We supply firms that build their own service and delivery robots on a ready-made base.
We need an open wheeled robot chassis for indoor use, with its deck, battery, navigation and charging in place: 200 a year.

1. It carries 80 kg on a flat deck, at most 420 mm above the floor, at 1 m/s.
2. It stays within 800 mm of length and 550 mm of width, with anything that swings out, and turns on the spot in a 950 mm corridor.
3. Empty, it weighs at most 65 kg.
4. Laden, it starts on a 1:12 ramp and crosses 10 mm sills from rest. It keeps its grip on floors that are 10 mm out of true.
5. A button on the deck stops it from 1 m/s within 0.5 m, laden, on dry floors and ramps. It must not run away if power fails, nor drive forward off a stair.
6. It runs 16 hours on one charge.
7. It backs onto our charging docks: two sprung pins, one above the other, 16 mm apart, 156 mm mean height, 10 N each, up to 25 mm off sideways; 43.8 V, 5 A; three infrared beams to steer by. It also charges by cord.
8. It scans for obstacles through 270 degrees, 150 to 200 mm above the floor. The front has a place for a customer's camera of up to 140 x 80 mm and 1 kg, which the customer straps down.
9. Our body skirt hangs on two M6 screws, driven from above, 296 mm apart and 66 mm behind the deck's foremost edge.
10. A 7 inch display, its board and two speakers come connected but loose.
11. A drive wheel comes off with hand tools, without cutting a lead.
12. The maker is a sheet-metal and welding shop with small lathes and mills. It makes no moulds or casting tools.

The designer's answer:

## What floor and payload ask

1. **Masses and forces.** I aim at 50 kg empty and calculate strength with 55 kg, so 135 kg laden (1324 N). A 1:12 ramp takes 1324 / 12 = 110 N, and rolling at 2% another 26 N: 137 N in all. The hard case is a 2 g bounce with the laden robot on its two drive wheels alone: 1324 N on each.

## Turning in a corridor

2. **Driven wheels at mid-length, a caster at each corner.** The deck is 704 x 480 mm. Turning about its middle, its front corners sweep a circle of about 0.84 m. With the driven axle back at the rear casters' place, the same deck would sweep 1.28 m and stick in the corridor. A caster turned sideways reaches 160 + 35 + 50 = 245 mm from the middle, so the true width is 490 mm.

3. **Motors inside the wheels.** There are 314 mm between the tyres. Two geared motors in line with the axle, each some 150 mm long, would fill it. Hub motors leave that room to a battery 196 mm wide. On a 165 mm tyre the rated 7 N m gives 85 N, so 170 N for the pair against the ramp's 137 N. The 18 N m peak gives 436 N.

## Keeping the tyres pressed down

4. **Sprung drive wheels.** Six rigid wheels would leave the driven ones hanging over a hollow. Each shock presses with 172 N at a lean of 20 degrees; that is 162 N downward, and with about 4 kg of wheel and upright some 200 N at the tyre. Two tyres take 400 N of the 490 N empty weight, so the casters stay down. At 5.2 N/mm, a 10 mm hollow still leaves about 155 N per tyre. Travel is 85 x sin 8.3° = 12 mm each way.

5. **Two equal, level arms per wheel.** A single arm from the upper pivot, 128 mm ahead of the axle and 176 mm above the floor, would turn braking force into tyre load. A quick stop needs about 120 N per wheel, which would shift 120 x 176 / 128 = 165 N of the 200. With two parallel 85 mm arms the upright rises without turning. While they are level the load stays; at the ends of travel it shifts by 120 x tan 8.3°, about 18 N.

6. **A suspension module that is built on the bench.** A 4 mm steel bridge lies on two aluminium pillars. In the 2 g bounce, spring and wheel weight take about 255 N, and the arm's lever puts (1324 - 255) x 85 / 63, about 1440 N, on the bump stop. The bridge's raised middle can't carry that as flat sheet, so a 6 mm web on edge spans from pillar to pillar. It bends at 1440 x 85 x 145 / 230 / 576 = 134 MPa; its twist, as it stands beside the load, is still to be worked out. Two ring dowels in the front pillar pass through the base plate into the lower fork, so both pivots share one datum.

7. **Axle and bearings.** Two 6003 bearings sit 17 mm inboard and 28 mm outboard of the tyre's middle, and take 824 and 500 N in the bounce. The 16 mm C45 axle sees 1324 N x 34 mm = 45 N m at its shoulder. With its bore and flat it has about 317 mm³ of section modulus: 142 MPa, against about 305 MPa at which normalised C45 yields. Fatigue at the shoulder's notch has yet to be calculated.

## Stacking up to the deck

8. **Lower frame.** Bought 100 mm casters are 130 mm high and set the base plate's level. The plate is 3 mm S235, stiffened by 10 mm ribs and by the battery bay's 86 mm high walls. Battery, pads and cradle reach 299 mm, the computer 335 mm, the rails start at 349 mm and the deck's top is at 376 mm.

9. **Top frame.** A 2 mm deck lies on 25 x 25 x 1.5 mm tubes, over six 30 mm posts. All 80 kg in the middle of one 329 mm cross rail, at 2 g, gives 1570 x 329 / 4 = 129 N m over 1005 mm³: 128 MPa, where S235 yields at 235. Six M6 screws, reached through the deck, release the whole top. The front rail takes the skirt's screws.

## Stopping, seeing, charging

10. **Stopping.** The button's first contact triggers the drive's quick stop at 1.8 m/s²; the second cuts the drive a second later. When the drive's supply falls below 23 V, relays short the motor phases, which brakes without power.

11. **Sensors.** The lidar hangs in a tray in the nose, so that it scans near 165 mm. The front side posts' corners stand 192 mm out and 195 mm behind its axis, 0.4 degrees outside the 270; with the lidar 10 mm further back, they would clip about 1 degree at each end. The camera's shelf above it has only a 90 x 24 mm slot at the back, for the strap: an opening 80 mm deep would leave a camera under 90 mm of width without a floor. The lidar's leads run beside and behind the shelf, as loops through it would take the camera's place. Two edge sensors watch the floor about 630 mm ahead of the front casters' wheels, and a drop sensor the floor just ahead of the nose. Nothing watches for a stair behind, so the controller lets the robot reverse only over floor that it has just crossed or along a dock's beams.

12. **Energy.** The dock's 43.8 V suits twelve lithium iron phosphate cells: 38.4 V, 50 Ah, 1920 Wh. I allow a mean of 110 W, so 16 hours take 1760 Wh. The dock's pins meet two nickel-plated brass bars, which stand 6 mm beyond the deck's rear edge.

13. **Leads.** The motor leads leave through the hollow axle, hang in a slack loop and enter the bay behind the battery by edged windows. Their plugs pass the 13 mm between wall and pillar.

## Making 200 a year without moulds

- Plates, panels, cradle, bridges: laser-cut S235, bent where needed. Bends and welds scatter, so screwed sheet parts get slots.
- Ribs, posts, rails: sawn bar and tube, welded, then powder-coated.
- Arms, uprights, pillars, forks: milled; the pivot bores of each arm and upright are reamed in one set-up.
- Axles, stator carriers, rims, covers: turned, with the seats that set the air gap held to close fits.
- Contact block: milled acetal.
- Battery and bump pads: cut on a steel-rule die.
- Bought: motor stators and magnet rings, tyres, bearings, dampers, casters, battery, servo drive, computer, controller, sensors, display, speakers, circuit boards, plugs and screws.

## Assembly and service

1. Weld the lower frame, ream the four dowel holes in one jig, weld the top frame, coat both.
2. Fit the edge sensors and casters.
3. Build motors and suspension modules; lower each module onto its dowel holes, screw it from below, then add the lower arm.
4. Fit the rear panel's units, power board, drop sensor, lidar and camera seat.
5. Lower the battery in, plug the servo drive's leads in under the loaded cradle, and screw the cradle over the battery.
6. Plug in the rest of the harness, fit the top frame, and lead the cables up to display and speakers.
7. Set the spring preload on scales and test the stop.

To change a wheel, unplug its leads, cut the cable tie that holds them at the base plate's edge, and undo the two screws of the axle clamp.

## Check against the brief

1. Payload, deck height, speed: met by calculation; 80 kg, 376 mm, 1 m/s. The payload's centre must lie near the deck's middle; how far off it may be remains to be calculated.
2. Size: met; 710 mm over the charging bars, 490 mm over swung casters, 0.84 m circle.
3. Mass: met at 50 kg, and at the 55 kg of the load cases; to be weighed with the rockers, the brakes and any larger battery of points 4 to 6, which neither figure includes.
4. Ramp: met, 170 N against 137 N. Uneven floor: met in hollows, with 2 x 155 x 0.7 = 217 N of grip against 137 N; on a 10 mm crest the empty robot's casters carry almost nothing, but its tyres grip with its whole weight. **10 mm sill from rest: missed when laden.** With their wheels trailing, the front casters carry 924 x 278 / 510 = 504 N and need 504 x 0.75 = 378 N, and the tyres grip with 280 N at a friction of 0.7. A 5 mm sill takes 244 N plus rolling, some 270 N, which is too close to 280 N to be sure at an assumed friction; 10 mm needs a run-up. From rest the tyres need some 520 N, about all that the empty robot weighs, so springs alone can't press them: a rocker, still to be worked out, must join each drive wheel to its front caster and give it part of the payload. Its pivot will bear the frame nearer the axle than the casters do now, so it must be checked that a tall load can't tip forward in a quick stop.
5. Stop on the level: 0.28 m, to be tested. **Stop on a ramp: missed.** Down 1:12 it halts in about 0.34 m at a friction of 0.7, but once the drive is cut it creeps on at an estimated 0.25 m/s, as it does when power fails. There is no parking brake, so it parks on 1 degree at most. Each drive wheel needs a spring-applied brake that holds over 110 x 0.0825 / 2 = 4.5 N m without power; its room at the hub and its current, for which 16 hours leave only 10 W, have to be worked out. Stairs ahead: to be tested; behind, only the limit on reversing guards it, so docks must stand clear of stairs.
6. Running time: 17.5 hours at 110 W; to be tested, and the brakes' current and ageing will eat the margin, as 16 hours take 1760 / 1920 = 92% of a new battery. Before release it needs a larger battery, and a longer bay for it, or a lower draw.
7. Dock: the bars meet the pins' places and scatter, 16 mm apart at a mean height of 156 mm and 78 mm long for 2 x 25 mm; the drive's 170 N holds against the pins' 20 N; steering by the beams is to be tested. 5 A returns only 40 Ah in an 8-hour night, against 46 Ah used, so it must also dock by day. Cord: met, 5 A through a 7 A socket.
8. Scan: met as drawn; the front side posts stand 0.4 degrees outside it. That is only about 2 mm, so the weld jig must hold posts and tray closer than this. Camera: met, also for narrow ones, on a shelf 152 mm wide between its rims and 90 mm deep.
9. Skirt: met, with holes 296 mm apart and 66 mm behind the foremost edge. The deck has no other body fixings; a tall body needs its own.
10. Display and speakers: met; all are wired up, the speakers lie loose and the display and its board are taped to a loose card.
11. Wheel change: no lead is cut; the reach to the plugs under the cradle is to be tested.
12. Maker: met; no moulds or casting tools. The three circuit boards must be ordered from a board maker.

The model below has neither the brakes nor the rockers yet, nor the larger battery or lower draw, and these hold up its release.

design.py (build123d, millimetres) builds the pieces and their assembly, and ends with product, the parts list, where each made piece names the folder of its shop programs. Its other words: bodies: what moves as one, the first standing still; joins: how the copies of a body hold; joints: a tree, each at 0 in the pose drawn; stops: copies that meet at the end of a range; loops: pins that close a linkage; rolls: how it runs on the floor; springs: their two ends; cables: drawn only; order: each copy with the way it comes from, and how far; show: about six seconds of the product at work; along: threaded on before the wire is fixed; carries: the load of its use; yearly: how many are made in a year; spec: the ratings, loads, sizes and flows of such a product; drives: what moves each axis; tools: tool points with their payload; tolerances: datums, sizes and fits that matter, by piece. Part 1 of 3:

FILE: design.py
"""Open wheeled robot chassis: two sprung hub-motor wheels, four casters, a welded frame and a bolted deck.

z is up, -y is forward, +x is the robot's left; the origin lies on the floor under the drive axle.
"""
import math

from build123d import *


# ---------------------------------------------------------------- sizes
SIDES = {"left": 1, "right": -1}
SHEET, PLATE, HEAVY, THICK = 2, 3, 4, 6  # steel gauges; bends have a radius of one thickness
CLEAR = {3: 3.4, 4: 4.5, 6: 6.6}  # clearance holes
PANEL_HOLE = 16.2  # for 16 mm switches and sockets
WASHER_T, SMALL_WASHER_T = 1.6, 0.8  # ISO 7089 M6 and M4
SLOT = (7, 5)  # for M4, across the robot: a pair takes up 3 mm of scatter from bends and welds
STUD_D, STUD_L, STANDOFF_D, STANDOFF_L, CLINCH_D = 4, 12, 4.2, 12, 5.4  # self-clinching M4 studs, M3 standoffs and M4 nuts
RIVET_NUT_D, RIVET_NUT_HEAD, RIVET_NUT_L, RIVET_NUT_THREAD = 6, 7, 8.5, 5.5  # M4 with a small countersunk head, as set

# Base plate
BASE_Z = 130
BASE_TOP = BASE_Z + PLATE
BASE_X, BASE_FRONT, BASE_SHOULDER, BASE_REAR, BASE_CORNER = 230, -348, -333, 318, 35
NOTCH_FRONT, NOTCH_REAR = -100, 90
LANE_IN, LANE_OUT, LANE_FRONT, LANE_REAR, LANE_R = 112, 156, -135, 72, 18  # the suspension's way through the plate
TONGUE_R = 4  # the plate under the rear pillar ends inboard of the tyre, and stays 5 off its shoulder at full bump
BAY_X = 72  # the lidar's bay
DROP_X, DROP_REAR, DROP_R = 41, -196, 10  # the drop sensor's view of the floor
GROMMET_D, SONAR_WAY_Y = 16, 290  # where the sonar's lead comes up through the plate
MOTOR_WAY_Y, TIE_D, TIE_REACH = 42, 8.7, 6  # a motor's leads come up through the open lane, tied to a clip on its edge
SHELL_STUDS = [(s * 83, -331) for s in (1, -1)]  # studs for the optional shell
WING_STUDS, WING_STUD_L = [(s * 184, 120) for s in (1, -1)], 16

# Ribs, on edge: length, then x and y of the middle of each copy on the left, and its heading
RIB_H = 10
RIB_OUT, RIB_MID, RIB_IN = 228.5, 193.5, 127.5
RIBS = {
    "long": (190, [(RIB_OUT, -195, 90), (RIB_MID, -195, 90)]),
    "rear": (177, [(RIB_OUT, 178.5, 90), (RIB_MID, 178.5, 90), (RIB_IN, 178.5, 90)]),
    "cross": (130, [(165, -291.5, 0), (165, 268.5, 0)]),
    "caster": (127, [(RIB_IN, -226.5, 90)]),
    "pillar": (89, [(147.5, -161.5, 0)]),
    "short": (32, [(211, -101.5, 0), (211, 91.5, 0), (176, 91.5, 0)]),
}

# Battery bay
WALL_X, WALL_TOP, FLANGE_TOP, FLANGE_X, REAR_FLANGE_X = 100, 219, 226, 138, 131
WALL_FRONT, WALL_REAR, GUSSET_H, GUSSET_L, GUSSET_R = -205, 228, 35, 22, 5
TAIL_FRONT, TAIL_REAR = -290, 267
FLANGES = [(WALL_FRONT, -159), (170, WALL_REAR)]
WALL_TAB_YS, WALL_TAB_L, WALL_TAB_H, WALL_TAB_PLAY = (-180, 200), 20, 2.5, 0.3  # they place each wall in the base plate
WINDOW_Y, WINDOW_Z, WINDOW_L, WINDOW_H, WINDOW_R = 145, 172, 50, 36, 8
BULKHEAD_YS = (-189.5, 115.5)
BATTERY_W, BATTERY_L, BATTERY_H, BATTERY_Y = 196, 298, 154, -37
PAD_W, PAD_L, PAD_T, PAD_FITTED, PAD_R, PAD_X = 30, 280, 7, 5, 3, 80  # the cradle squeezes the pads by 29%
BATTERY_Z = BASE_TOP + PAD_FITTED
CRADLE_X, CRADLE_TOP, CRADLE_FRONT, CRADLE_REAR = 107, 299, -188, 230
ARCH_FRONT, ARCH_REAR, ARCH_TOP, ARCH_R = -140, 180, 265, 18
CRADLE_SCREWS = [(s * 122, y) for s in (1, -1) for y in (-172, 202)]

# Posts, rails and deck
POST, POST_WALL, POST_R = 30, 2, 3
RAIL, RAIL_WALL, RAIL_R, RAIL_Z = 25, 1.5, 2, 349
POST_L = RAIL_Z - THICK - BASE_TOP
POST_X, POST_YS = 177, (-116, 240)
NOSE_X, NOSE_Y = 60, -206
NOSE_FACE = NOSE_Y - POST / 2
SIDE_POSTS = [(s * POST_X, y) for s in (1, -1) for y in POST_YS]
NOSE_POSTS = [(s * NOSE_X, NOSE_Y) for s in (1, -1)]
END_RAIL_L, END_RAIL_YS = 384, (-305, 299)
SIDE_RAIL_L, SIDE_RAIL_Y = END_RAIL_YS[1] - END_RAIL_YS[0] - RAIL, sum(END_RAIL_YS) / 2
CROSS_RAIL_L, CROSS_RAIL_YS = 2 * POST_X - RAIL, (-90, 52, 182)
STUB_RAIL_L = 102
STUB_RAIL_Y = END_RAIL_YS[0] + (RAIL + STUB_RAIL_L) / 2
DECK_Z = RAIL_Z + RAIL
DECK_TOP = DECK_Z + SHEET
DECK_X, DECK_FRONT, DECK_SHOULDER, DECK_REAR, DECK_CORNER = 240, -371, -358, 333, 40
DRIVER_HOLE, RAIL_HOLE, PAYLOAD_X = 11, 7.5, 148  # the rails' holes take up the scatter of two weldments
LEAD_HOLE_Y, LEAD_HOLE_D = -200, 36
HATCH_Y, HATCH_W, HATCH_L = 117, 88, 100
HATCH_RAIL_X, HATCH_RAIL_L = 59, CROSS_RAIL_YS[2] - CROSS_RAIL_YS[1] - RAIL
STOP_AT = (-152, 263)
STOP_FLAT = 7  # from the axis: a flat on the button's bush and in its hole keeps it from turning

# Nose
TRAY_Z, TRAY_FRONT, TRAY_REAR = 101, -360, -257
LIDAR_Y, LIDAR_W, LIDAR_BASE_H, LIDAR_HEAD_D, LIDAR_H, LIDAR_PITCH = -326, 60, 37, 46, 83, 48  # the side posts stay outside its 270 degrees
CROSS_W, CROSS_Z, CROSS_TOP, CROSS_ARCH_W, CROSS_ARCH_TOP = 104, 100, 203, 76, 138
DROP_SCREW_X, DROP_SCREW_Z = 30, 171
DROP_EYE_Z, DROP_LOOK = 128, 52  # it watches the floor just ahead of the nose, for creeping and turning
# An edge sensor under each wing sees the floor in its caster's track, 630 ahead of the trailing wheel; a laden stop from 1 m/s
# takes 280, and 500 on a floor with a friction of only 0.3
EDGE_AT, EDGE_DIP, EDGE_TOE = (84, -270, 116), 11, 7
EDGE_SIZE, EDGE_PITCH, EDGE_TAB_H = (30, 18, 12), 20, 24
SEAT_Z, SEAT_X, SEAT_L, SEAT_RIM, SEAT_TAB_H = 229, 78, 97, 14, 42  # the camera's seat
SEAT_OPENING_X, SEAT_OPENING_L = 45, 24  # for the camera's strap, which returns between the lips
LIP_L, LIP_ANGLE, LIP_X = 17, 55, 32
SEAT_SCREW_ZS = (249, 264)
ANTENNA_Z, ANTENNA_W, ANTENNA_H = 298, 24, 44

# Rear panel
PANEL_X, PANEL_Z, PANEL_TOP, PANEL_DEPTH, PANEL_CHEEK = 85, 104, 178, 36, 28
MAST_W, MAST_TOP = 56, 240
PANEL_FACE = BASE_REAR + SHEET
MAST_FACE = PANEL_FACE - PANEL_DEPTH
CHEEK_SLOT = PLATE + 0.3  # the base plate passes through each cheek
CONTACT_Z, BLOCK_W, BLOCK_H, BLOCK_T, BLOCK_HOLES = 156, 88, 38, 12, (80, 30)
BAR_L, BAR_H, BAR_T, BAR_PITCH, BAR_SUNK, BAR_SCREW_X, BAR_PLAY = 78, 10, 12, 16, 5, 20, 0.3
TERMINAL_L, TERMINAL_AF, TERMINAL_WAY = 15, 5, 6.5  # a brass post brings each bar's terminal through block and panel
EYE_T, EYE_REACH, EYE_BARREL = 0.8, 15, 4.5  # the leads' ring terminals
CONTACT_WINDOW = (54, 28)
SONAR_Z, SONAR_SCREW_X = 120, 26
SOCKET_AT, SWITCH_AT = (-58, 148), (-62, 298)
BOARD_T, BOARD_CORNER = 1.6, 2
CHARGE_BOARD, CHARGE_HOLES, CHARGE_AT = (36, 68), (26, 58), (63, 140)
CHARGE_STANDOFF_L = 6  # the board's parts and plugs lie flat: they stay under the deck's edge, and the bars stand 6 beyond it
DOCK_BOARD, DOCK_HOLES, DOCK_Z = (54, 56), (44, 44), 211
POWER_BOARD, POWER_HOLES, POWER_Y = (160, 100), (150, 90), 204
POWER_APRON, PHASE_Y, PHASE_XS = 34, -67.5, {"drive": 48, "motor": 62}  # the board's front strip, with the brake relays and each side's phase plugs
POWER_PLUGS = {"battery": (58, -32), "drive": (-56, -32), "charge": (64, 24), "switch": (44, 40), "computer": (26, 40),
               "lidar": (8, 40), "display": (-10, 40), "controller": (-32, 40), "stop": (-54, 40)}
MAIN_FUSE_AT = (36, -40)
CHARGE_PLUGS = {"bars": (-5, 16.5), "socket": (-5, 0), "out": (-11, -16.5), "sense": (0, 27.7)}  # their pins
DOCK_PLUG = (0, -14)

# Electronics on the cradle
DRIVE_Y, DRIVE_SIZE, DRIVE_HOLES = 174, (150, 97, 31), (136, 76)
COMPUTER_Y, COMPUTER_SIZE, COMPUTER_HOLES = -58, (150, 120, 36), (164, 90)
CONTROLLER_Y, CONTROLLER_SIZE, CONTROLLER_HOLES = DRIVE_Y, (120, 64, 24), (134, 44)
FOOT_T = 4
CASE_PLUG, DRIVE_PLUG, PLUG_NOSE, PLUG_GRIP = (12, 8, 30), (10, 18, 16), 5, 0.04  # each plug's body, and how deep and how tight it sits in its socket

# Suspension
MODULE_X = 136
PILLAR_W, PILLAR_T, PILLAR_TOP, PILLAR_YS, PILLAR_BEVEL = 40, 15, 206, (-150, 80), 1
PILLAR_H = PILLAR_TOP - BASE_TOP
SCREW_X, PILLAR_THREAD = 12, 15
BRIDGE_W, BRIDGE_FRONT, BRIDGE_REAR, HAT_FRONT, HAT_REAR, HAT_H = 42, -158, 89, -28, 60, 36
BRIDGE_SLOT = 8.6  # the rear screws' holes are long, as four bends lie between the pillars
WEB_T, WEB_H, WEB_END_H, WEB_TAPER = THICK, 24, 10, 55  # carries the bump stop's load from pillar to pillar: 1440 N when the laden robot bounces at 2 g
WEB_ARCH, WEB_ARCH_L, WEB_RAMP, WEB_R = 10, 18, 16, 20
# Two level swing arms of one length carry each wheel's upright, so that driving and braking leave the tyre's load as it is
PIVOT_Y, PIVOT_Z, PIVOT_D = -128, 176, 8
LOW_PIVOT_Y, LOW_PIVOT_Z = -175, 96
PIVOTS = [(PIVOT_Y, PIVOT_Z), (LOW_PIVOT_Y, LOW_PIVOT_Z)]
FORK_W, FORK_H, FORK_ROOF, FORK_GAP, FORK_SCREW_Y, FORK_THREAD = 35, 44, 14, 22.3, -116, 9.5
FORK_Y = PILLAR_YS[0] + (PILLAR_T + FORK_W) / 2
TIE_DROP, TIE_THREAD = FORK_ROOF / 2, 11.5  # the screw that draws the fork against the front pillar
# The front pillar is the datum of both pivots: the lower fork hangs on its two screws, and a ring dowel round each passes through the base plate
LOW_FORK_L, LOW_FORK_FOOT, LOW_FORK_EAR = 50, 10, 12
DOWEL_D, DOWEL_BORE, DOWEL_L, DOWEL_SUNK, DOWEL_SEAT, DOWEL_FIT, DOWEL_THREAD = 8, 6.3, 12, 5, 5.5, 0.03, 19
BUMP_Y, STOP_BLOCK, BUMP_PAD = -75, (PILLAR_W, 20, 6), (16, 20, 6)
ARM_L, ARM_T, ARM_FLARE, CLEVIS_DEPTH, CLEVIS_R = 85, 20, (45, 58), 18, 6.5
BUSH_D, BUSH_L, BUSH_FLANGE_D, BUSH_FLANGE, LEAD_IN = 10, 9.5, 15, 1, 0.4
UPRIGHT_T, UPRIGHT_BOSS_R, UPRIGHT_LUG_R, UPRIGHT_FILLET = 20, 12, 10, 6.5
UPRIGHT_FOOT, UPRIGHT_FOOT_Z, CLAMP_SCREW_Y, CLAMP_T, UPRIGHT_THREAD = 27, -5.5, 18, 12, 14  # from the axle
UPRIGHT_BACK, UPRIGHT_NECK, UPRIGHT_CHEST = [(UPRIGHT_FOOT, 20), (8, 42), (-46, 42)], 76, (-74, 42)
SHOCK_SLOT_W, SHOCK_SLOT_FRONT, SHOCK_SLOT_Z, SHOCK_SLOT_R = 12.4, -14, 35, 4.5
TRAVEL = 8.3  # degrees each way: 12 mm at the wheel
EYE_Y, EYE_Z, EYE_D, SHOCK_L, SHOCK_LEAN, STROKE = 33, 222, 8, 100, 20, 12
LOW_EYE_Y = EYE_Y - SHOCK_L * math.sin(math.radians(SHOCK_LEAN))
LOW_EYE_Z = EYE_Z - SHOCK_L * math.cos(math.radians(SHOCK_LEAN))
LUG_R, LUG_GAP = 12, 22
DAMPER_D, SEAT_D, SPRING_START = 22, 36, 35
SPRING_D, SPRING_WIRE, SPRING_COILS, SPRING_FITTED, SPRING_FREE = 32, 3, 6.5, 48, 81

# Hub motor, along its own z from the tyre's middle plane, outward
WHEEL_X, WHEEL_R, TYRE_W = 180, 82.5, 46
RIM_R, RIM_HALF, RIM_BORE, RIM_STEP_BORE, RIM_THREAD = 64, 22, 112, 110, 9.5
COVER_R, COVER_T, COVER_SCREW_R, COVER_SCREWS, SPIGOT_L, SPIGOT_PLAY = 67, 4, 60, 6, 2, 0.04
DOME_R, DOME_Z, DOME_BEVEL, BOSS_R, BOSS_Z, BOSS_BEVEL, RECESS_R, RECESS_Z = 51, 35, 3, 24, 38, 1.5, 33, 30
DIMPLES = [(16, 0.8), (9, 1.4)]  # the two steps in the boss's centre: diameter and depth
BEARING_D, BEARING_BORE, BEARING_W, BEARING_ZS = 35, 17, 10, (-22, 23)  # 6003
SEAT_FIT, SLIDING_FIT, HOUSING_FIT = BEARING_BORE + 0.01, BEARING_BORE - 0.012, BEARING_D - 0.02  # m5, g6 and N7
WAVE_H, RELIEF = 0.8, 0.5  # the outer bearing's inner ring has a wave washer behind it and a relief ahead
AXLE_TIP = BEARING_ZS[1] + BEARING_W - RELIEF
SEAL_D, SEAL_W, SEAL_Z = 30, 5, -28
AXLE_END, AXLE_D, AXLE_BODY, AXLE_BORE, AXLE_FLAT = -60, 16, 22, 9, 6.5
AXLE_SEAT = AXLE_D - 0.02  # in the upright's reamed bore
AXLE_SHOULDER = MODULE_X + UPRIGHT_T / 2 - WHEEL_X
GLAND_D, GLAND_L, GLAND_HEAD_D, GLAND_HEAD_L = 12, 5, 15, 6  # the rubber that grips the leads where they leave the axle
PHASE_LEAD, SENSOR_LEAD = (5, 2.1), (3.5, -3)  # diameter, and height over the axis in that rubber
WAY_Z, WAY_L, WAY_W = -3, 16, 7  # the leads' slot in the axle
CARRIER_BORE, CARRIER_Z, CARRIER_TOP, CARRIER_CUP, CARRIER_PRESS = 20, 6, 16, 56, 0.045
CARRIER_WINDOW_R, CARRIER_WINDOW_D, CARRIER_NOTCH, ENCODER_SCREW_R = 19.5, 12, 9, 18
STATOR_BORE, STATOR_R, STACK, SLOTS, MAGNETS, MAGNET_HALF = 64, 50, 28, 27, 30, 15
STATOR_SEAT = STATOR_BORE - 0.04  # leaves room for the glue
RING_D, RING_Z, RING_SCREW_R = 74, 19.5, 28.5  # the encoder's ring
TRACK_R, TRACK_W = 34, 4  # its magnetic track runs unbroken, outside the screws

# Casters: 4 inch, plate 92 x 62 with holes 70 x 45
CASTER_X, CASTER_YS, CASTER_HOLES = 160, (-267, 243), (45, 70)
CASTER_R, CASTER_W, CASTER_HUB_R, TRAIL, FORK_INSIDE = 50, 32, 38, 35, 38

# What lies on the deck
CARD_AT, CARD_SIZE = (-63, 85), (210, 260, 4)
DISPLAY_AT, MAINBOARD_AT, HEADER_X, HEADER_PITCH = (-66, 150), (-42, 22), -38, 22
BUNDLE_AT, BUNDLE_D = (-5, -141, 408), 23
INLINE_AT, INLINE_L = (86, 255, 202), 32  # the charging lead's plug
SPEAKER_XS, SPEAKER_Y, SPEAKER_SIZE = (-37, 11), -257, (45, 98, 22)
SPEAKER_FOOT, SPEAKER_SEAM, SPEAKER_PITCH = 3, 8, 43
SPARE_AT, SPARE_L = (-52, -74, 387), 10  # the plug of a spare lead

UP = (Align.CENTER, Align.CENTER, Align.MIN)
DOWN = (Align.CENTER, Align.CENTER, Align.MAX)


# ---------------------------------------------------------------- sketches and patterns
def grid(pitch, x=0, y=0):
    """The four corners of a hole pattern."""
    return [(x + a * pitch[0] / 2, y + b * pitch[1] / 2) for a in (1, -1) for b in (1, -1)]


def mirrored(half):
    """An outline that is symmetric about x = 0, from its half."""
    return half + [(-x, y) for x, y in reversed(half)]


def bent(points, thickness):
    """The section of a bent sheet, along its middle line."""
    with BuildSketch() as section:
        with BuildLine():
            FilletPolyline(*points, radius=1.5 * thickness)
        trace(line_width=thickness)
    return section.sketch


def corners(sketch, *points):
    """The vertices of a sketch that lie at these points."""
    return [sketch.vertices().sort_by_distance((*p, 0))[0] for p in points]


def turned(profile, breaks=(), size=0.5):
    """A solid of revolution about z from (radius, z) corners; those numbered in breaks get a chamfer."""
    with BuildPart() as part:
        with BuildSketch(Plane.XZ) as half:
            with BuildLine():
                Polyline(*profile, close=True)
            make_face()
            if breaks:
                chamfer(corners(half, *[profile[k] for k in breaks]), size)
        revolve(axis=Axis.Z)
    return part.part


def ring(bore, outside, height, z=0):
    return turned([(bore / 2, z), (outside / 2, z), (outside / 2, z + height), (bore / 2, z + height)])


def tube(size, wall, radius, length):
    """Square tube along z, about its middle."""
    with BuildPart() as part:
        with BuildSketch():
            RectangleRounded(size, size, radius)
            RectangleRounded(size - 2 * wall, size - 2 * wall, radius - wall, mode=Mode.SUBTRACT)
        extrude(amount=length / 2, both=True)
    return part.part


# ---------------------------------------------------------------- lower frame
def make_base_plate():
    half = [(DROP_X, DROP_REAR), (DROP_X, NOSE_FACE), (BAY_X, NOSE_FACE), (BAY_X, BASE_FRONT), (2 * BAY_X, BASE_FRONT + 5),
            (BASE_X, BASE_SHOULDER), (BASE_X, NOTCH_FRONT), (LANE_OUT, NOTCH_FRONT), (LANE_OUT, LANE_FRONT),
            (LANE_IN, LANE_FRONT), (LANE_IN, LANE_REAR), (LANE_OUT, LANE_REAR), (LANE_OUT, NOTCH_REAR),
            (BASE_X, NOTCH_REAR), (BASE_X, BASE_REAR)]
    with BuildPart() as part:
        with BuildSketch() as plan:
            Polygon(*mirrored(half), align=None)
            fillet(corners(plan, *mirrored([half[4]])), 400)
            fillet(corners(plan, *mirrored([half[5], half[14]])), BASE_CORNER)
            fillet(corners(plan, *mirrored([half[k] for k in (7, 12)])), PLATE)
            fillet(corners(plan, *mirrored(half[8:11])), LANE_R)
            fillet(corners(plan, *mirrored([half[11]])), TONGUE_R)
            fillet(corners(plan, *mirrored(half[:1])), DROP_R)
            with Locations(*CASTER_SCREWS, *REAR_FEET):
                Circle(CLEAR[6] / 2, mode=Mode.SUBTRACT)
            with Locations(*DOWELS):
                Circle((DOWEL_D + DOWEL_FIT) / 2, mode=Mode.SUBTRACT)
            with Locations(*[(s * (WALL_X + PLATE / 2), y) for s in (1, -1) for y in WALL_TAB_YS]):
                Rectangle(PLATE + WALL_TAB_PLAY, WALL_TAB_L + WALL_TAB_PLAY, mode=Mode.SUBTRACT)
            with Locations((0, POWER_Y)), Locations(*POWER_POSTS):
                Circle(STANDOFF_D / 2, mode=Mode.SUBTRACT)
            with Locations(*SHELL_STUDS, *WING_STUDS):
                Circle(STUD_D / 2, mode=Mode.SUBTRACT)
            with Locations((0, SONAR_WAY_Y)):
                Circle(GROMMET_D / 2, mode=Mode.SUBTRACT)
            with Locations(*SIDE_POSTS, *NOSE_POSTS):
                Circle(3, mode=Mode.SUBTRACT)  # vents of the posts
        extrude(amount=PLATE)
    return part.part


def make_rib(kind):
    with BuildPart() as part:
        Box(RIBS[kind][0], PLATE, RIB_H, align=UP)
    return part.part


def make_side_wall(side):
    """A wall of the battery bay, with a flange for each foot of the cradle; its tails are the wings' inner ribs."""
    top, low, reach = FLANGE_TOP - BASE_TOP, WALL_TOP - BASE_TOP, FLANGE_X - WALL_X
    outline = [(TAIL_FRONT, 0), (TAIL_REAR, 0), (TAIL_REAR, RIB_H), (WALL_REAR + GUSSET_L, RIB_H), (WALL_REAR, GUSSET_H),
               (WALL_REAR, top), (FLANGES[1][0], top), (FLANGES[1][0], low), (FLANGES[0][1], low), (FLANGES[0][1], top),
               (WALL_FRONT, top), (WALL_FRONT, GUSSET_H), (WALL_FRONT - GUSSET_L, RIB_H), (TAIL_FRONT, RIB_H)]
    with BuildPart() as part:
        with BuildSketch(Plane.XZ):
            add(bent([(side * PLATE / 2, -WALL_TAB_H), (side * PLATE / 2, top - PLATE / 2), (side * reach, top - PLATE / 2)], PLATE))
        extrude(amount=-TAIL_FRONT, both=True)
        with BuildSketch(Plane.YZ) as face:
            Polygon(*outline, align=None)
            fillet(corners(face, outline[3], outline[12]), GUSSET_R)
            with Locations(*[(y, 0) for y in WALL_TAB_YS]):
                Rectangle(WALL_TAB_L, 2 * WALL_TAB_H)
            with Locations((WINDOW_Y, WINDOW_Z - BASE_TOP)):
                RectangleRounded(WINDOW_L, WINDOW_H, WINDOW_R, mode=Mode.SUBTRACT)
        extrude(amount=reach, both=True, mode=Mode.INTERSECT)
        with Locations((side * (REAR_FLANGE_X - WALL_X + reach / 2), WALL_REAR, top)):
            Box(reach, WALL_REAR, RIB_H, mode=Mode.SUBTRACT)  # lets a key reach the caster's screw
        fillet([e for e in part.edges().filter_by(Axis.Z) if abs(e.center().X) > reach / 2], 8)
        with Locations(*[(x - side * WALL_X, y, top) for x, y in CRADLE_SCREWS if x * side > 0]):
            Hole(CLINCH_D / 2, PLATE)
    return part.part


def make_bulkhead():
    with BuildPart() as part:
        Box(2 * WALL_X, PLATE, WALL_TOP - BASE_TOP, align=UP)
    return part.part


def make_lidar_tray():
    """A channel that hangs under the front wings; its origin lies under the lidar."""
    x, high = BAY_X + PLATE / 2, BASE_Z - TRAY_Z
    front, rear, top = TRAY_FRONT - LIDAR_Y, TRAY_REAR - LIDAR_Y, BASE_FRONT - LIDAR_Y
    with BuildPart() as part:
        with BuildSketch(Plane.XZ.offset(-rear)):
            add(bent([(-x, high), (-x, PLATE / 2), (x, PLATE / 2), (x, high)], PLATE))
        extrude(amount=rear - front)
        with BuildSketch(Plane.YZ):
            Polygon((front, 2 * PLATE), (top, high), (front, high), align=None)
        extrude(amount=2 * x, both=True, mode=Mode.SUBTRACT)
        with Locations(*grid((LIDAR_PITCH, LIDAR_PITCH))):
            Hole(CLEAR[3] / 2)
    return part.part


def make_cross_plate():
    high = CROSS_TOP - CROSS_Z
    with BuildPart() as part:
        with BuildSketch() as face:
            Rectangle(CROSS_W, high, align=(Align.CENTER, Align.MIN))
            fillet(face.vertices().group_by(Axis.Y)[-1], 20)
            RectangleRounded(CROSS_ARCH_W, 2 * (CROSS_ARCH_TOP - CROSS_Z), 3, mode=Mode.SUBTRACT)
            with Locations(*[(s * DROP_SCREW_X, DROP_SCREW_Z - CROSS_Z) for s in (1, -1)]):
                Circle(CLEAR[3] / 2, mode=Mode.SUBTRACT)
        extrude(amount=SHEET)
    return part.part


EDGE_SCREWS = [(s * EDGE_PITCH / 2, 0) for s in (1, -1)]


def make_sensor_tab():
    """Hangs under a front wing; its origin lies between its holes, whose slant aims the edge sensor at the floor."""
    with BuildPart() as part:
        with BuildSketch() as face:
            with Locations((0, BASE_Z - EDGE_AT[2])):
                Rectangle(EDGE_SIZE[0], EDGE_TAB_H, align=(Align.CENTER, Align.MAX))
            fillet(face.vertices().group_by(Axis.Y)[0], PLATE)
            with Locations(Rot(0, 0, EDGE_DIP)), Locations(*EDGE_SCREWS):
                Circle(3 / 2, mode=Mode.SUBTRACT)  # M3
        extrude(amount=PLATE)
    return part.part


def make_side_post():
    return tube(POST, POST_WALL, POST_R, POST_L)


def make_nose_post():
    with BuildPart() as part:
        add(make_side_post())
        with Locations(Plane.XZ.offset(POST / 2)), Locations(*[(0, z - BASE_TOP - POST_L / 2) for z in SEAT_SCREW_ZS]):
            CounterSinkHole(RIVET_NUT_D / 2, RIVET_NUT_HEAD / 2, POST_WALL, 90)
    return part.part


def make_post_cap():
    with BuildPart() as part:
        with BuildSketch():
            RectangleRounded(POST, POST, POST_R)
            Circle(6 / 2, mode=Mode.SUBTRACT)  # M6
        extrude(amount=THICK)
    return part.part


def make_rear_panel():
    """Carries the charging bars, sonar, socket and switch, and on its mast the dock board; its origin lies on the base's rear edge."""
    mid, top, mast = SHEET / 2, PANEL_TOP - BASE_TOP, MAST_FACE - BASE_REAR
    flat_x = PANEL_X - 2 * SHEET
    with BuildPart() as part:
        with BuildSketch(Plane.YZ):
            add(bent([(mid, PANEL_Z - BASE_TOP), (mid, top - mid), (mast - mid, top - mid), (mast - mid, MAST_TOP - BASE_TOP)], SHEET))
        extrude(amount=flat_x, both=True)
        with Locations(*[(s * (MAST_W / 2 + PANEL_X / 2), mast, top) for s in (1, -1)]):
            Box(PANEL_X, 2 * SHEET, 2 * (MAST_TOP - PANEL_TOP), mode=Mode.SUBTRACT)
        for low, high in ((PANEL_Z - BASE_TOP, -CHEEK_SLOT), (0, top - 3 * SHEET)):
            with BuildSketch(Plane.XY.offset(low)):
                add(bent([(s * (PANEL_X - mid), y) for s, y in ((1, -PANEL_CHEEK), (1, mid), (-1, mid), (-1, -PANEL_CHEEK))], SHEET))
            extrude(amount=high - low)
        with BuildSketch(Plane.XZ.shift_origin((0, 0, -BASE_TOP))):
            with Locations((0, CONTACT_Z)):
                RectangleRounded(*CONTACT_WINDOW, 3)
            with Locations(*grid(BLOCK_HOLES, y=CONTACT_Z)):
                Circle(3 / 2)  # M3
            with Locations((SONAR_SCREW_X, SONAR_Z), (-SONAR_SCREW_X, SONAR_Z)):
                Circle(CLEAR[3] / 2)
            with Locations((0, SONAR_Z)):
                Circle(5)
            with Locations(SOCKET_AT):
                Circle(PANEL_HOLE / 2)
            with Locations(*grid(CHARGE_HOLES, *CHARGE_AT)):
                Circle(STANDOFF_D / 2)
        extrude(amount=-SHEET, mode=Mode.SUBTRACT)
        with Locations(Plane.XZ.offset(SHEET - mast)), Locations(*grid(DOCK_HOLES, y=DOCK_Z - BASE_TOP)):
            Hole(STANDOFF_D / 2, SHEET)
        with Locations((SWITCH_AT[0], SWITCH_AT[1] - BASE_REAR, top)):
            Hole(PANEL_HOLE / 2, SHEET)
    return part.part


# ---------------------------------------------------------------- top frame
def make_deck():
    with BuildSketch() as stop_hole:
        Circle(PANEL_HOLE / 2)
        split(bisect_by=Plane.XZ.offset(STOP_FLAT + 0.1), keep=Keep.BOTTOM)
    with BuildPart() as part:
        with BuildSketch() as plan:
            with BuildLine():
                Polyline((DECK_X, DECK_SHOULDER), (DECK_X, DECK_REAR), (-DECK_X, DECK_REAR), (-DECK_X, DECK_SHOULDER))
                ThreePointArc((-DECK_X, DECK_SHOULDER), (0, DECK_FRONT), (DECK_X, DECK_SHOULDER))
            make_face()
            fillet(plan.vertices(), DECK_CORNER)
            with Locations(*SIDE_POSTS, *NOSE_POSTS, (PAYLOAD_X, END_RAIL_YS[0]), (-PAYLOAD_X, END_RAIL_YS[0])):
                Circle(DRIVER_HOLE / 2, mode=Mode.SUBTRACT)
            with Locations((0, LEAD_HOLE_Y)):
                Circle(LEAD_HOLE_D / 2, mode=Mode.SUBTRACT)
            with Locations((0, HATCH_Y)):
                RectangleRounded(HATCH_W, HATCH_L, 3, mode=Mode.SUBTRACT)
            with Locations(STOP_AT):
                add(stop_hole.sketch, mode=Mode.SUBTRACT)
        extrude(amount=SHEET)
    return part.part


# Rails: length, and the places along each where a screw passes
RAILS = {"front": (END_RAIL_L, [PAYLOAD_X, -PAYLOAD_X]), "rear": (END_RAIL_L, []), "cross": (CROSS_RAIL_L, []), "hatch": (HATCH_RAIL_L, []),
         "side": (SIDE_RAIL_L, [y - SIDE_RAIL_Y for y in POST_YS]), "stub": (STUB_RAIL_L, [NOSE_Y - STUB_RAIL_Y])}


def make_rail(kind):
    """A screw's head drops through the upper wall and bears on the lower one."""
    length, screws = RAILS[kind]
    with BuildPart() as part:
        add(tube(RAIL, RAIL_WALL, RAIL_R, length), rotation=(0, 90, 0))
        for x in screws:
            with Locations((x, 0, RAIL / 2)):
                CounterBoreHole(RAIL_HOLE / 2, DRIVER_HOLE / 2, RAIL / 2)
    return part.part


# ---------------------------------------------------------------- screwed sheetwork
CASE_STUDS = grid(COMPUTER_HOLES, y=COMPUTER_Y) + grid(CONTROLLER_HOLES, y=CONTROLLER_Y)


def make_cradle():
    """Clamps the battery and carries the electronics; its origin lies level with its feet."""
    x, high, mid = CRADLE_X - SHEET / 2, CRADLE_TOP - FLANGE_TOP, SHEET / 2
    with BuildPart() as part:
        with BuildSketch(Plane.XZ.offset(-CRADLE_REAR)):
            add(bent(mirrored([(FLANGE_X, mid), (x, mid), (x, high - mid)]), SHEET))
        extrude(amount=CRADLE_REAR - CRADLE_FRONT)
        with BuildSketch(Plane.YZ), Locations(((ARCH_FRONT + ARCH_REAR) / 2, 0)):
            RectangleRounded(ARCH_REAR - ARCH_FRONT, 2 * (ARCH_TOP - FLANGE_TOP), ARCH_R)
        extrude(amount=FLANGE_X, both=True, mode=Mode.SUBTRACT)
        fillet([e for e in part.edges().filter_by(Axis.Z) if abs(e.center().X) > FLANGE_X - 1], 5)
        with BuildSketch(), Locations(*CRADLE_SCREWS):
            SlotOverall(*SLOT)
        extrude(amount=SHEET, mode=Mode.SUBTRACT)
        with Locations(*grid(DRIVE_HOLES, y=DRIVE_Y)):
            Hole(CLEAR[4] / 2)
        with Locations(*CASE_STUDS):
            Hole(STUD_D / 2)
    return part.part


def make_camera_seat():
    """A rimmed shelf with two leaning lips; its origin lies on the nose posts' front faces."""
    mid, flat_x, lean = SHEET / 2, SEAT_X - 2 * SHEET, math.radians(LIP_ANGLE)
    lip = (-SEAT_L - LIP_L * math.cos(lean), mid + LIP_L * math.sin(lean))
    with BuildPart() as part:
        with BuildSketch(Plane.YZ):
            add(bent([(-mid, SEAT_TAB_H), (-mid, mid), (-SEAT_L, mid), lip], SHEET))
        extrude(amount=flat_x, both=True)
        with BuildSketch(Plane.XZ.offset(3 * SHEET)):
            add(bent(mirrored([(SEAT_X - mid, SEAT_RIM), (SEAT_X - mid, mid)]), SHEET))
        extrude(amount=SEAT_L - 5 * SHEET)
        with BuildSketch():
            RectangleRounded(2 * SEAT_OPENING_X, 2 * SEAT_OPENING_L, 10)
            with Locations((0, SHEET - SEAT_L)):
                Rectangle(2 * LIP_X, LIP_L, align=(Align.CENTER, Align.MAX))
        extrude(amount=SEAT_TAB_H, mode=Mode.SUBTRACT)
        with BuildSketch(Plane.XZ), Locations(*[(s * NOSE_X, z - SEAT_Z) for s in (1, -1) for z in SEAT_SCREW_ZS]):
            SlotOverall(*SLOT)  # under washers
        extrude(amount=SHEET, mode=Mode.SUBTRACT)
    return part.part


def make_battery_pad():
    with BuildPart() as part:
        with BuildSketch():
            RectangleRounded(PAD_W, PAD_L, PAD_R)
        extrude(amount=PAD_T)
    return part.part


# ---------------------------------------------------------------- suspension
PILLAR_SCREWS = [(s * SCREW_X, y) for y in PILLAR_YS for s in (1, -1)]
DOWELS, REAR_FEET = ([(s * MODULE_X + k * SCREW_X, y) for s in (1, -1) for k in (1, -1)] for y in PILLAR_YS)
HANGER_SCREWS = [(s * SCREW_X, y) for y in (FORK_SCREW_Y, BUMP_Y) for s in (1, -1)]
CASTERS = {f"{end} {side}": (s * CASTER_X, y) for side, s in SIDES.items() for end, y in zip(("front", "rear"), CASTER_YS)}
CASTER_SCREWS = [p for x, y in CASTERS.values() for p in grid(CASTER_HOLES, x, y)]


def make_pillar():
    with BuildPart() as part:
        Box(PILLAR_W, PILLAR_T, PILLAR_H, align=UP)
        chamfer(part.edges().filter_by(Axis.Z), PILLAR_BEVEL)
        with Locations((0, 0, 0), (0, 0, PILLAR_H)), GridLocations(2 * SCREW_X, 0, 2, 1):
            Hole(6 / 2, PILLAR_THREAD)  # M6
    return part.part


def make_pivot_pillar():
    """The front pillar: the upper fork is drawn against its rear face, and the ring dowels are pressed into its foot."""
    with BuildPart() as part:
        add(make_pillar())
        with Locations(Plane.XZ.offset(-PILLAR_T / 2)), Locations((0, PILLAR_H - TIE_DROP)):
            Hole(6 / 2, TIE_THREAD)  # M6
        with Locations(Rot(180, 0, 0)), GridLocations(2 * SCREW_X, 0, 2, 1):
            Hole(6 / 2, DOWEL_THREAD)  # M6
            CounterSinkHole((DOWEL_D - DOWEL_FIT) / 2, DOWEL_D / 2 + LEAD_IN, DOWEL_SEAT, 90)
    return part.part


def make_bridge():
    mid = HEAVY / 2
    line = [(BRIDGE_FRONT, mid), (HAT_FRONT + mid, mid), (HAT_FRONT + mid, HAT_H - mid), (HAT_REAR - mid, HAT_H - mid), (HAT_REAR - mid, mid), (BRIDGE_REAR, mid)]
    with BuildPart() as part:
        with BuildSketch(Plane.YZ):
            add(bent(line, HEAVY))
        extrude(amount=BRIDGE_W / 2, both=True)
        with Locations(*PILLAR_SCREWS[:2], *HANGER_SCREWS):
            Hole(CLEAR[6] / 2)
        with BuildSketch(), Locations(*PILLAR_SCREWS[2:]):
            SlotOverall(BRIDGE_SLOT, CLEAR[6], rotation=90)
        extrude(amount=HEAVY, mode=Mode.SUBTRACT)
    return part.part


def make_bridge_web():
    """Stands on edge along the bridge's inner side, flush with its feet, and arches over the upper arm's nut; x runs rearward."""
    def arch(level, crown):
        middle = PIVOT_Y + ARM_L
        return [(middle - crown - WEB_RAMP, level), (middle - crown, level + WEB_ARCH), (middle + crown, level + WEB_ARCH), (middle + crown + WEB_RAMP, level)]
    lower, upper = [(BRIDGE_FRONT + WEB_TAPER, -WEB_H), *arch(-WEB_H, WEB_ARCH_L / 2), (BRIDGE_REAR - WEB_TAPER, -WEB_H)], arch(0, WEB_ARCH_L)
    with BuildPart() as part:
        with BuildSketch() as side:
            Polygon((BRIDGE_FRONT, 0), (BRIDGE_FRONT, -WEB_END_H), *lower, (BRIDGE_REAR, -WEB_END_H), (BRIDGE_REAR, 0), *reversed(upper), align=None)
            fillet(corners(side, *lower, *upper), WEB_R)
        extrude(amount=WEB_T / 2, both=True)
    return part.part


def make_shock_lug():
    with BuildPart() as part:
        with BuildSketch():
            Circle(LUG_R)
            Rectangle(2 * LUG_R, PILLAR_TOP + HAT_H - HEAVY - EYE_Z, align=(Align.CENTER, Align.MIN))
            Circle((EYE_D + 0.3) / 2, mode=Mode.SUBTRACT)
        extrude(amount=HEAVY)
    return part.part


def make_lower_fork():
    """Its foot lies under the base plate, below the front pillar; its origin lies on that foot, over the pivot."""
    drop = BASE_Z - LOW_PIVOT_Z
    with BuildPart() as part:
        Box(FORK_W, 2 * LOW_FORK_EAR, drop + LOW_FORK_EAR, align=DOWN)
        Box(FORK_GAP, 2 * LOW_FORK_EAR, drop + LOW_FORK_EAR, align=DOWN, mode=Mode.SUBTRACT)
        with Locations((0, LOW_FORK_L / 2 - LOW_FORK_EAR)):
            Box(FORK_W, LOW_FORK_L, LOW_FORK_FOOT, align=DOWN)
        with Locations(Plane.YZ.offset(FORK_W / 2)), Locations((0, -drop)):
            CounterSinkHole(PIVOT_D / 2, PIVOT_D / 2 + LEAD_IN, counter_sink_angle=90)
        with Locations((0, PILLAR_YS[0] - LOW_PIVOT_Y)), GridLocations(2 * SCREW_X, 0, 2, 1):
            Hole(CLEAR[6] / 2)
            CounterSinkHole((DOWEL_D + DOWEL_FIT) / 2, DOWEL_D / 2 + LEAD_IN, DOWEL_SEAT, 90)
    return part.part


def make_pivot_fork():
    """Sits in the corner of bridge and front pillar, screwed to both; its origin is the middle of its top."""
    with BuildPart() as part:
        Box(FORK_W, FORK_W, FORK_H, align=DOWN)
        with Locations((0, 0, -FORK_ROOF)):
            Box(FORK_GAP, FORK_W, FORK_H, align=DOWN, mode=Mode.SUBTRACT)
        with Locations(Plane.YZ.offset(FORK_W / 2)), Locations((PIVOT_Y - FORK_Y, PIVOT_Z - PILLAR_TOP)):
            CounterSinkHole(PIVOT_D / 2, PIVOT_D / 2 + LEAD_IN, counter_sink_angle=90)
        with Locations((0, FORK_SCREW_Y - FORK_Y)), GridLocations(2 * SCREW_X, 0, 2, 1):
            Hole(6 / 2, FORK_THREAD)  # M6
        with Locations(Plane.XZ), Locations((0, -TIE_DROP)):
            Hole(CLEAR[6] / 2)
    return part.part


def make_stop_block():
    with BuildPart() as part:
        Box(*STOP_BLOCK, align=DOWN)
        with GridLocations(2 * SCREW_X, 0, 2, 1):
            Hole(6 / 2)  # M6
    return part.part


def make_bump_pad():
    """The upper arm meets it at 7.2 degrees, and squeezes its rear edge by 1.3 mm at the end of the travel."""
    with BuildPart() as part:
        with BuildSketch():
            RectangleRounded(*BUMP_PAD[:2], PAD_R)
        extrude(amount=BUMP_PAD[2])
    return part.part


ARM_OUTLINE = [(-ARM_T / 2, ARM_T / 2), (ARM_FLARE[0], ARM_T / 2), (ARM_FLARE[1], FORK_W / 2), (ARM_L + ARM_T / 2, FORK_W / 2)]
ARM_BORES = [(0, ARM_T / 2, BUSH_D), (ARM_L, FORK_W / 2, PIVOT_D)]  # place, half the width there, and diameter


def make_swing_arm():
    """A bushed tongue at the frame and a clevis at the upright; x runs rearward from the pivot, and z along it."""
    with BuildPart() as part:
        with BuildSketch(Plane.XZ) as plan:
            Polygon(*[(x, -z) for x, z in ARM_OUTLINE], *reversed(ARM_OUTLINE), align=None)
            fillet(corners(plan, *[(ARM_FLARE[0], s * ARM_T / 2) for s in (1, -1)]), CLEVIS_R)
            with Locations((ARM_L, 0)):
                RectangleRounded(2 * CLEVIS_DEPTH, FORK_GAP, CLEVIS_R, mode=Mode.SUBTRACT)
        extrude(amount=ARM_T / 2, both=True)
        for x, z, d in ARM_BORES:
            with Locations((x, 0, z)):
                CounterSinkHole(d / 2, d / 2 + LEAD_IN, counter_sink_angle=90)
    return part.part


UPPER_JOINT, LOWER_JOINT = [(y + ARM_L, z - WHEEL_R) for y, z in PIVOTS]
UPRIGHT_EYE = (LOW_EYE_Y, LOW_EYE_Z - WHEEL_R)
UPRIGHT_BORES = {AXLE_D: [(0, 0)], BUSH_D: [UPPER_JOINT, LOWER_JOINT], EYE_D: [UPRIGHT_EYE]}


def upright_outline(foot=UPRIGHT_FOOT_Z):
    """The wheel upright's outline, about the axle: x runs rearward and y up."""
    (top_x, top_y), (low_x, low_y), r = UPPER_JOINT, LOWER_JOINT, UPRIGHT_BOSS_R
    neck = [(top_x + r, UPRIGHT_NECK), (top_x + r, top_y), (top_x - r, top_y), (top_x - r, UPRIGHT_NECK)]
    beam = [(UPRIGHT_CHEST[0], low_y + r), (low_x, low_y + r), (low_x, low_y - r), (-UPRIGHT_FOOT, low_y - r)]
    lug_root = (UPRIGHT_EYE[0] - UPRIGHT_LUG_R, UPRIGHT_BACK[2][1])
    with BuildSketch() as side:
        Polygon((-UPRIGHT_FOOT, foot), (UPRIGHT_FOOT, foot), *UPRIGHT_BACK, *neck, UPRIGHT_CHEST, *beam, align=None)
        with Locations(UPPER_JOINT, LOWER_JOINT):
            Circle(r)
        with Locations(UPRIGHT_EYE):
            Circle(UPRIGHT_LUG_R)
        fillet(corners(side, UPRIGHT_BACK[0], neck[0], neck[3]), 10)
        fillet(corners(side, UPRIGHT_BACK[1], lug_root, UPRIGHT_BACK[2], beam[0], beam[3]), UPRIGHT_FILLET)
    return side.sketch


def make_wheel_upright():
    """Both sides are faced: with two bush flanges it is 22 thick, in clevises of 22.3."""
    with BuildPart() as part:
        extrude(upright_outline(), amount=UPRIGHT_T / 2, both=True)
        for d, centres in UPRIGHT_BORES.items():
            with Locations(*[(*centre, UPRIGHT_T / 2) for centre in centres]):
                CounterSinkHole(d / 2, d / 2 + LEAD_IN, counter_sink_angle=90)
        with BuildSketch(Plane.XZ.offset(-SHOCK_SLOT_Z)), Locations((SHOCK_SLOT_FRONT + UPRIGHT_FOOT, 0)):
            RectangleRounded(2 * UPRIGHT_FOOT, SHOCK_SLOT_W, SHOCK_SLOT_R)
        extrude(amount=-UPRIGHT_FOOT, mode=Mode.SUBTRACT)
        with Locations(Plane.XZ.offset(-UPRIGHT_FOOT_Z)), GridLocations(2 * CLAMP_SCREW_Y, 0, 2, 1):
            Hole(6 / 2, UPRIGHT_THREAD)  # M6
    return part.part


def make_axle_clamp():
    with BuildPart() as part:
        Box(UPRIGHT_T, 2 * UPRIGHT_FOOT, CLAMP_T, align=UP)
        with GridLocations(0, 2 * CLAMP_SCREW_Y, 1, 2):
            Hole(CLEAR[6] / 2)
    return part.part


PIN_PLAY, PIN_HEAD = 0.04, 2.5
CLIP_GROOVE_D, CLIP_GROOVE_W, CLIP_Z, SHOCK_PIN_L = 6, 0.9, UPRIGHT_T + 0.5, UPRIGHT_T + 4  # DIN 6799 6


def make_shock_pin():
    r, groove = (EYE_D - PIN_PLAY) / 2, CLIP_GROOVE_D / 2
    return turned([(0, -PIN_HEAD), (6, -PIN_HEAD), (6, 0), (r, 0), (r, CLIP_Z), (groove, CLIP_Z), (groove, CLIP_Z + CLIP_GROOVE_W),
                   (r, CLIP_Z + CLIP_GROOVE_W), (r, SHOCK_PIN_L), (0, SHOCK_PIN_L)], [8])


def make_spring():
    return ring(SPRING_D - 2 * SPRING_WIRE, SPRING_D, SPRING_FITTED)


def make_pivot_bush():
    r, flange, end = PIVOT_D / 2, BUSH_FLANGE_D / 2, BUSH_FLANGE - BUSH_L
    return turned([(r, BUSH_FLANGE), (flange, BUSH_FLANGE), (flange, 0), (BUSH_D / 2, 0), (BUSH_D / 2, end), (r, end)], [0, 4], 0.3)


PISTON_Z, PISTON_H, DAMPER_FOOT, DAMPER_TOP = 32, 5, 12, 56


def make_damper_body():
    r, floor, roof = DAMPER_D / 2, PISTON_Z - STROKE - 1.5, PISTON_Z + PISTON_H + STROKE
    with BuildPart() as part:
        add(turned([(0, DAMPER_FOOT), (r, DAMPER_FOOT), (r, DAMPER_TOP), (4.05, DAMPER_TOP), (4.05, roof), (8.05, roof), (8.05, floor), (0, floor)], [1, 2], 1))
        with BuildSketch(Plane.YZ):
            Circle(8)
            Rectangle(12, DAMPER_FOOT, align=(Align.CENTER, Align.MIN))
            Circle((EYE_D + 0.02) / 2, mode=Mode.SUBTRACT)
        extrude(amount=6, both=True)
    return part.part


def make_damper_rod():
    seat = SPRING_START + SPRING_FITTED
    with BuildPart() as part:
        add(turned([(0, PISTON_Z), (8, PISTON_Z), (8, PISTON_Z + PISTON_H), (4, PISTON_Z + PISTON_H), (4, seat - 4), (12.5, seat - 4), (12.5, seat),
                    (SEAT_D / 2, seat), (SEAT_D / 2, seat + 3), (9, seat + 3), (7, seat + 10), (0, seat + 10)], [8], 1))
        with Locations(Plane.YZ), Locations((0, SHOCK_L)):
            Cylinder(8, 20)
            Hole((EYE_D + 0.05) / 2)
    return part.part


def make_preload_collar():
    with BuildPart() as part:
        add(turned([(DAMPER_D / 2, -8), (SEAT_D / 2, -8), (SEAT_D / 2, 0), (12.5, 0), (12.5, 3), (DAMPER_D / 2, 3)], [1], 1))
        with PolarLocations(SEAT_D / 2, 8):
            Hole(1.5)
    return part.part

# ---------------------------------------------------------------- hub motor
def make_axle_blank():
    """The inner bearing is pressed against its shoulder; the outer one slides on its seat, pushed by the wave washer."""
    seat, slide, press = SEAT_FIT / 2, SLIDING_FIT / 2, (CARRIER_BORE + CARRIER_PRESS) / 2
    inner, outer = BEARING_ZS[0] + BEARING_W, BEARING_ZS[1] - WAVE_H
    r, bore, floor = AXLE_SEAT / 2, AXLE_BORE / 2, WAY_Z + WAY_L / 2
    mouth, mouth_floor = GLAND_D / 2, AXLE_END + GLAND_L
    return turned([(mouth, AXLE_END), (r, AXLE_END), (r, AXLE_SHOULDER), (seat, AXLE_SHOULDER), (seat, inner), (AXLE_BODY / 2, inner),
                   (AXLE_BODY / 2, CARRIER_Z), (press, CARRIER_Z), (press, outer), (slide, outer), (slide, AXLE_TIP),
                   (0, AXLE_TIP), (0, floor + bore * math.tan(math.radians(20))), (bore, floor), (bore, mouth_floor), (mouth, mouth_floor)], [0, 1, 3, 8, 10, 14], 0.3)


def make_axle():
    with BuildPart() as part:
        add(make_axle_blank())
        with Locations((0, -AXLE_FLAT, AXLE_SHOULDER - UPRIGHT_T / 2)):
            Box(AXLE_BODY, AXLE_FLAT, UPRIGHT_T + 1, align=(Align.CENTER, Align.MAX, Align.CENTER), mode=Mode.SUBTRACT)
        with BuildSketch(Plane.XZ), Locations((0, WAY_Z)):
            SlotOverall(WAY_L, WAY_W, rotation=90)
        extrude(amount=AXLE_BODY, both=True, mode=Mode.SUBTRACT)
    return part.part


def make_lead_gland():
    """Grips both leads, seals the axle and keeps them off its edge; its origin lies on the axle's end."""
    with BuildPart() as part:
        add(turned([(0, -GLAND_HEAD_L), (GLAND_HEAD_D / 2, -GLAND_HEAD_L), (GLAND_HEAD_D / 2, 0), (GLAND_D / 2, 0), (GLAND_D / 2, GLAND_L), (0, GLAND_L)], [1, 4]))
        for d, y in (PHASE_LEAD, SENSOR_LEAD):
            with Locations((0, y)):
                Hole(d / 2)
    return part.part


ENCODER_SCREWS = PolarLocations(ENCODER_SCREW_R, 2, -150, 240).local_locations
CARRIER_WINDOWS = PolarLocations(CARRIER_WINDOW_R, 3, -90).local_locations


def make_carrier_blank():
    r, half = STATOR_SEAT / 2, STACK / 2
    return turned([(CARRIER_CUP / 2, -half), (r, -half), (r, half), (r + 2, half), (r + 2, CARRIER_TOP), (CARRIER_BORE / 2, CARRIER_TOP),
                   (CARRIER_BORE / 2, CARRIER_Z), (CARRIER_CUP / 2, CARRIER_Z)], [1, 6])


def make_stator_carrier():
    with BuildPart() as part:
        add(make_carrier_blank())
        with Locations(*CARRIER_WINDOWS):
            Hole(CARRIER_WINDOW_D / 2)
        with Locations(*ENCODER_SCREWS):
            Hole(3 / 2)  # M3
        with Locations((0, STATOR_BORE / 2, CARRIER_Z - 1)):
            Box(CARRIER_NOTCH, STACK / 2, STACK, align=DOWN, mode=Mode.SUBTRACT)
    return part.part


def make_rim_blank():
    return turned([(RIM_BORE / 2, -RIM_HALF), (RIM_R, -RIM_HALF), (RIM_R, RIM_HALF), (RIM_STEP_BORE / 2, RIM_HALF),
                   (RIM_STEP_BORE / 2, MAGNET_HALF), (RIM_BORE / 2, MAGNET_HALF)], [0, 1, 2, 3])


COVER_HOLES = PolarLocations(COVER_SCREW_R, COVER_SCREWS, 50).local_locations
RING_HOLES = PolarLocations(RING_SCREW_R, 2, 115).local_locations


def make_rim():
    with BuildPart() as part:
        add(make_rim_blank())
        with Locations((0, 0, RIM_HALF), (0, 0, -RIM_HALF)), Locations(*COVER_HOLES):
            Hole(4 / 2, RIM_THREAD)  # M4
    return part.part


def make_inner_cover_blank():
    spigot, face, back, seat = (RIM_BORE - SPIGOT_PLAY) / 2, -RIM_HALF - COVER_T, SPIGOT_L - RIM_HALF, BEARING_ZS[0]
    return turned([(SEAL_D / 2, SEAL_Z), (22, SEAL_Z), (24, face), (COVER_R, face), (COVER_R, -RIM_HALF), (spigot, -RIM_HALF), (spigot, back), (22, back),
                   (22, seat + BEARING_W), (HOUSING_FIT / 2, seat + BEARING_W), (HOUSING_FIT / 2, seat), (SEAL_D / 2, seat)], [0, 3, 6, 9])


def make_inner_cover():
    with BuildPart() as part:
        add(make_inner_cover_blank())
        with Locations(*COVER_HOLES):
            Hole(CLEAR[4] / 2)
    return part.part


def make_outer_cover_blank():
    spigot, face, back, seat = (RIM_STEP_BORE - SPIGOT_PLAY) / 2, RIM_HALF + COVER_T, RIM_HALF - SPIGOT_L, BEARING_ZS[1]
    floor = seat + BEARING_W
    return turned([(0, BOSS_Z), (BOSS_R - BOSS_BEVEL, BOSS_Z), (BOSS_R, BOSS_Z - BOSS_BEVEL), (BOSS_R, DOME_Z), (DOME_R - DOME_BEVEL, DOME_Z),
                   (DOME_R, DOME_Z - DOME_BEVEL), (DOME_R, face), (COVER_R, face),
                   (COVER_R, RIM_HALF), (spigot, RIM_HALF), (spigot, back), (STATOR_R + 1, back), (STATOR_R + 1, RIM_HALF), (RING_D / 2, RIM_HALF),
                   (RING_D / 2, seat), (HOUSING_FIT / 2, seat), (HOUSING_FIT / 2, floor), (SEAL_D / 2, floor), (SEAL_D / 2, floor + RELIEF), (0, floor + RELIEF)], [7, 10, 15])


def make_outer_cover():
    with BuildPart() as part:
        add(make_outer_cover_blank())
        with BuildSketch(Plane.XY.offset(RECESS_Z)):
            Circle(RECESS_R)
            Circle(BOSS_R, mode=Mode.SUBTRACT)
        extrude(amount=DOME_Z - RECESS_Z, mode=Mode.SUBTRACT)
        with Locations((0, 0, BOSS_Z)):
            for d, depth in DIMPLES:
                Hole(d / 2, depth)
        with Locations(*COVER_HOLES):
            Hole(CLEAR[4] / 2)
        with Locations(*RING_HOLES):
            Hole(CLEAR[3] / 2)
    return part.part


def make_tyre():
    half, pockets, pitches, groove = TYRE_W / 2, 48, 24, 2.4
    block = [(-9, 24), (-9, 14), (-5, 9.5), (5, 9.5), (9, 14), (9, 24), (7, 24), (7, 15), (4, 11.5), (-4, 11.5), (-7, 15), (-7, 24)]
    with BuildPart() as part:
        with BuildSketch(Plane.XZ) as section:
            with BuildLine():
                Polyline((77.5, -half), (COVER_R + 2, -half), (COVER_R + 1, -RIM_HALF), (RIM_R, -RIM_HALF),
                         (RIM_R, RIM_HALF), (COVER_R + 1, RIM_HALF), (COVER_R + 2, half), (77.5, half))
                ThreePointArc((77.5, half), (WHEEL_R, 0), (77.5, -half))
            make_face()
        revolve(axis=Axis.Z)
        with BuildSketch(), PolarLocations(73, pockets):
            Rectangle(5.5, 4.5)
        extrude(amount=half, both=True, mode=Mode.SUBTRACT)
        for s in (1, -1):
            with BuildPart(mode=Mode.PRIVATE) as tread:
                with BuildSketch(Plane.YZ.offset(WHEEL_R - groove)), Locations((0, s * 4)):
                    Rectangle(14, groove)
                with BuildSketch(Plane.YZ.offset(WHEEL_R - 2 * groove)):
                    Polygon(*[(t, s * z) for t, z in block[::s]], align=None)
                extrude(amount=3 * groove)
            with PolarLocations(0, pitches, s * 90 / pitches):
                add(tread.part, mode=Mode.SUBTRACT)
    return part.part


def make_stator_core():
    with BuildPart() as part:
        with BuildSketch():
            Circle(STATOR_R)
            Circle(STATOR_R - 2, mode=Mode.SUBTRACT)
            with PolarLocations(STATOR_R, SLOTS, 180 / SLOTS):
                Rectangle(6, 2, mode=Mode.SUBTRACT)
            with PolarLocations(42, SLOTS):
                Rectangle(14, 4.5)
            Circle(36)
            Circle(STATOR_BORE / 2, mode=Mode.SUBTRACT)
        extrude(amount=STACK / 2, both=True)
    return part.part


def make_winding():
    """27 coils, their connecting ring, and the phase terminal that lies in the carrier's notch."""
    end = STACK / 2 + 4.5
    with BuildPart() as coil:
        with BuildSketch(Plane.YZ.offset(37)):
            RectangleRounded(8, 2 * end, 3.5)
            Rectangle(4.5, STACK, mode=Mode.SUBTRACT)
        extrude(amount=10.5)
    with BuildPart() as part:
        add(ring(67, 76, 2.5, 1 - end))
        with PolarLocations(0, SLOTS):
            add(coil.part)
        with BuildSketch(Plane.YZ):
            Polygon((28.5, 1 - end), (35, 1 - end), (35, 3.5 - end), (31.5, 3.5 - end), (31.5, 4.5), (28.5, 4.5), align=None)
        extrude(amount=4, both=True)
    return part.part


def make_magnet_ring():
    with BuildPart() as part:
        with BuildSketch():
            Circle(RIM_BORE / 2 - 0.03)
            Circle(STATOR_R + 0.5, mode=Mode.SUBTRACT)
            with PolarLocations(STATOR_R, MAGNETS):
                Rectangle(6, 1, mode=Mode.SUBTRACT)
        extrude(amount=MAGNET_HALF, both=True)
    return part.part


def make_encoder_ring():
    with BuildPart() as part:
        add(ring(48, RING_D - 0.2, BEARING_ZS[1] - RING_Z, RING_Z))
        with Locations(*RING_HOLES):
            Hole(3 / 2)  # M3
    return part.part


def make_encoder_board():
    with BuildPart() as part:
        with BuildSketch():
            Circle(TRACK_R + TRACK_W / 2 + 0.4)
            Circle(11.5, mode=Mode.SUBTRACT)
            split(bisect_by=Plane.XZ)
            with Locations(*ENCODER_SCREWS):
                Circle(3.2 / 2, mode=Mode.SUBTRACT)
        extrude(amount=BOARD_T)
        with Locations((0, -TRACK_R, BOARD_T)):
            Box(6, TRACK_W, 1.1, align=UP)
    return part.part


# ---------------------------------------------------------------- casters, about the top of the swivel
CASTER_AXLE = (0, -TRAIL, CASTER_R - BASE_Z)
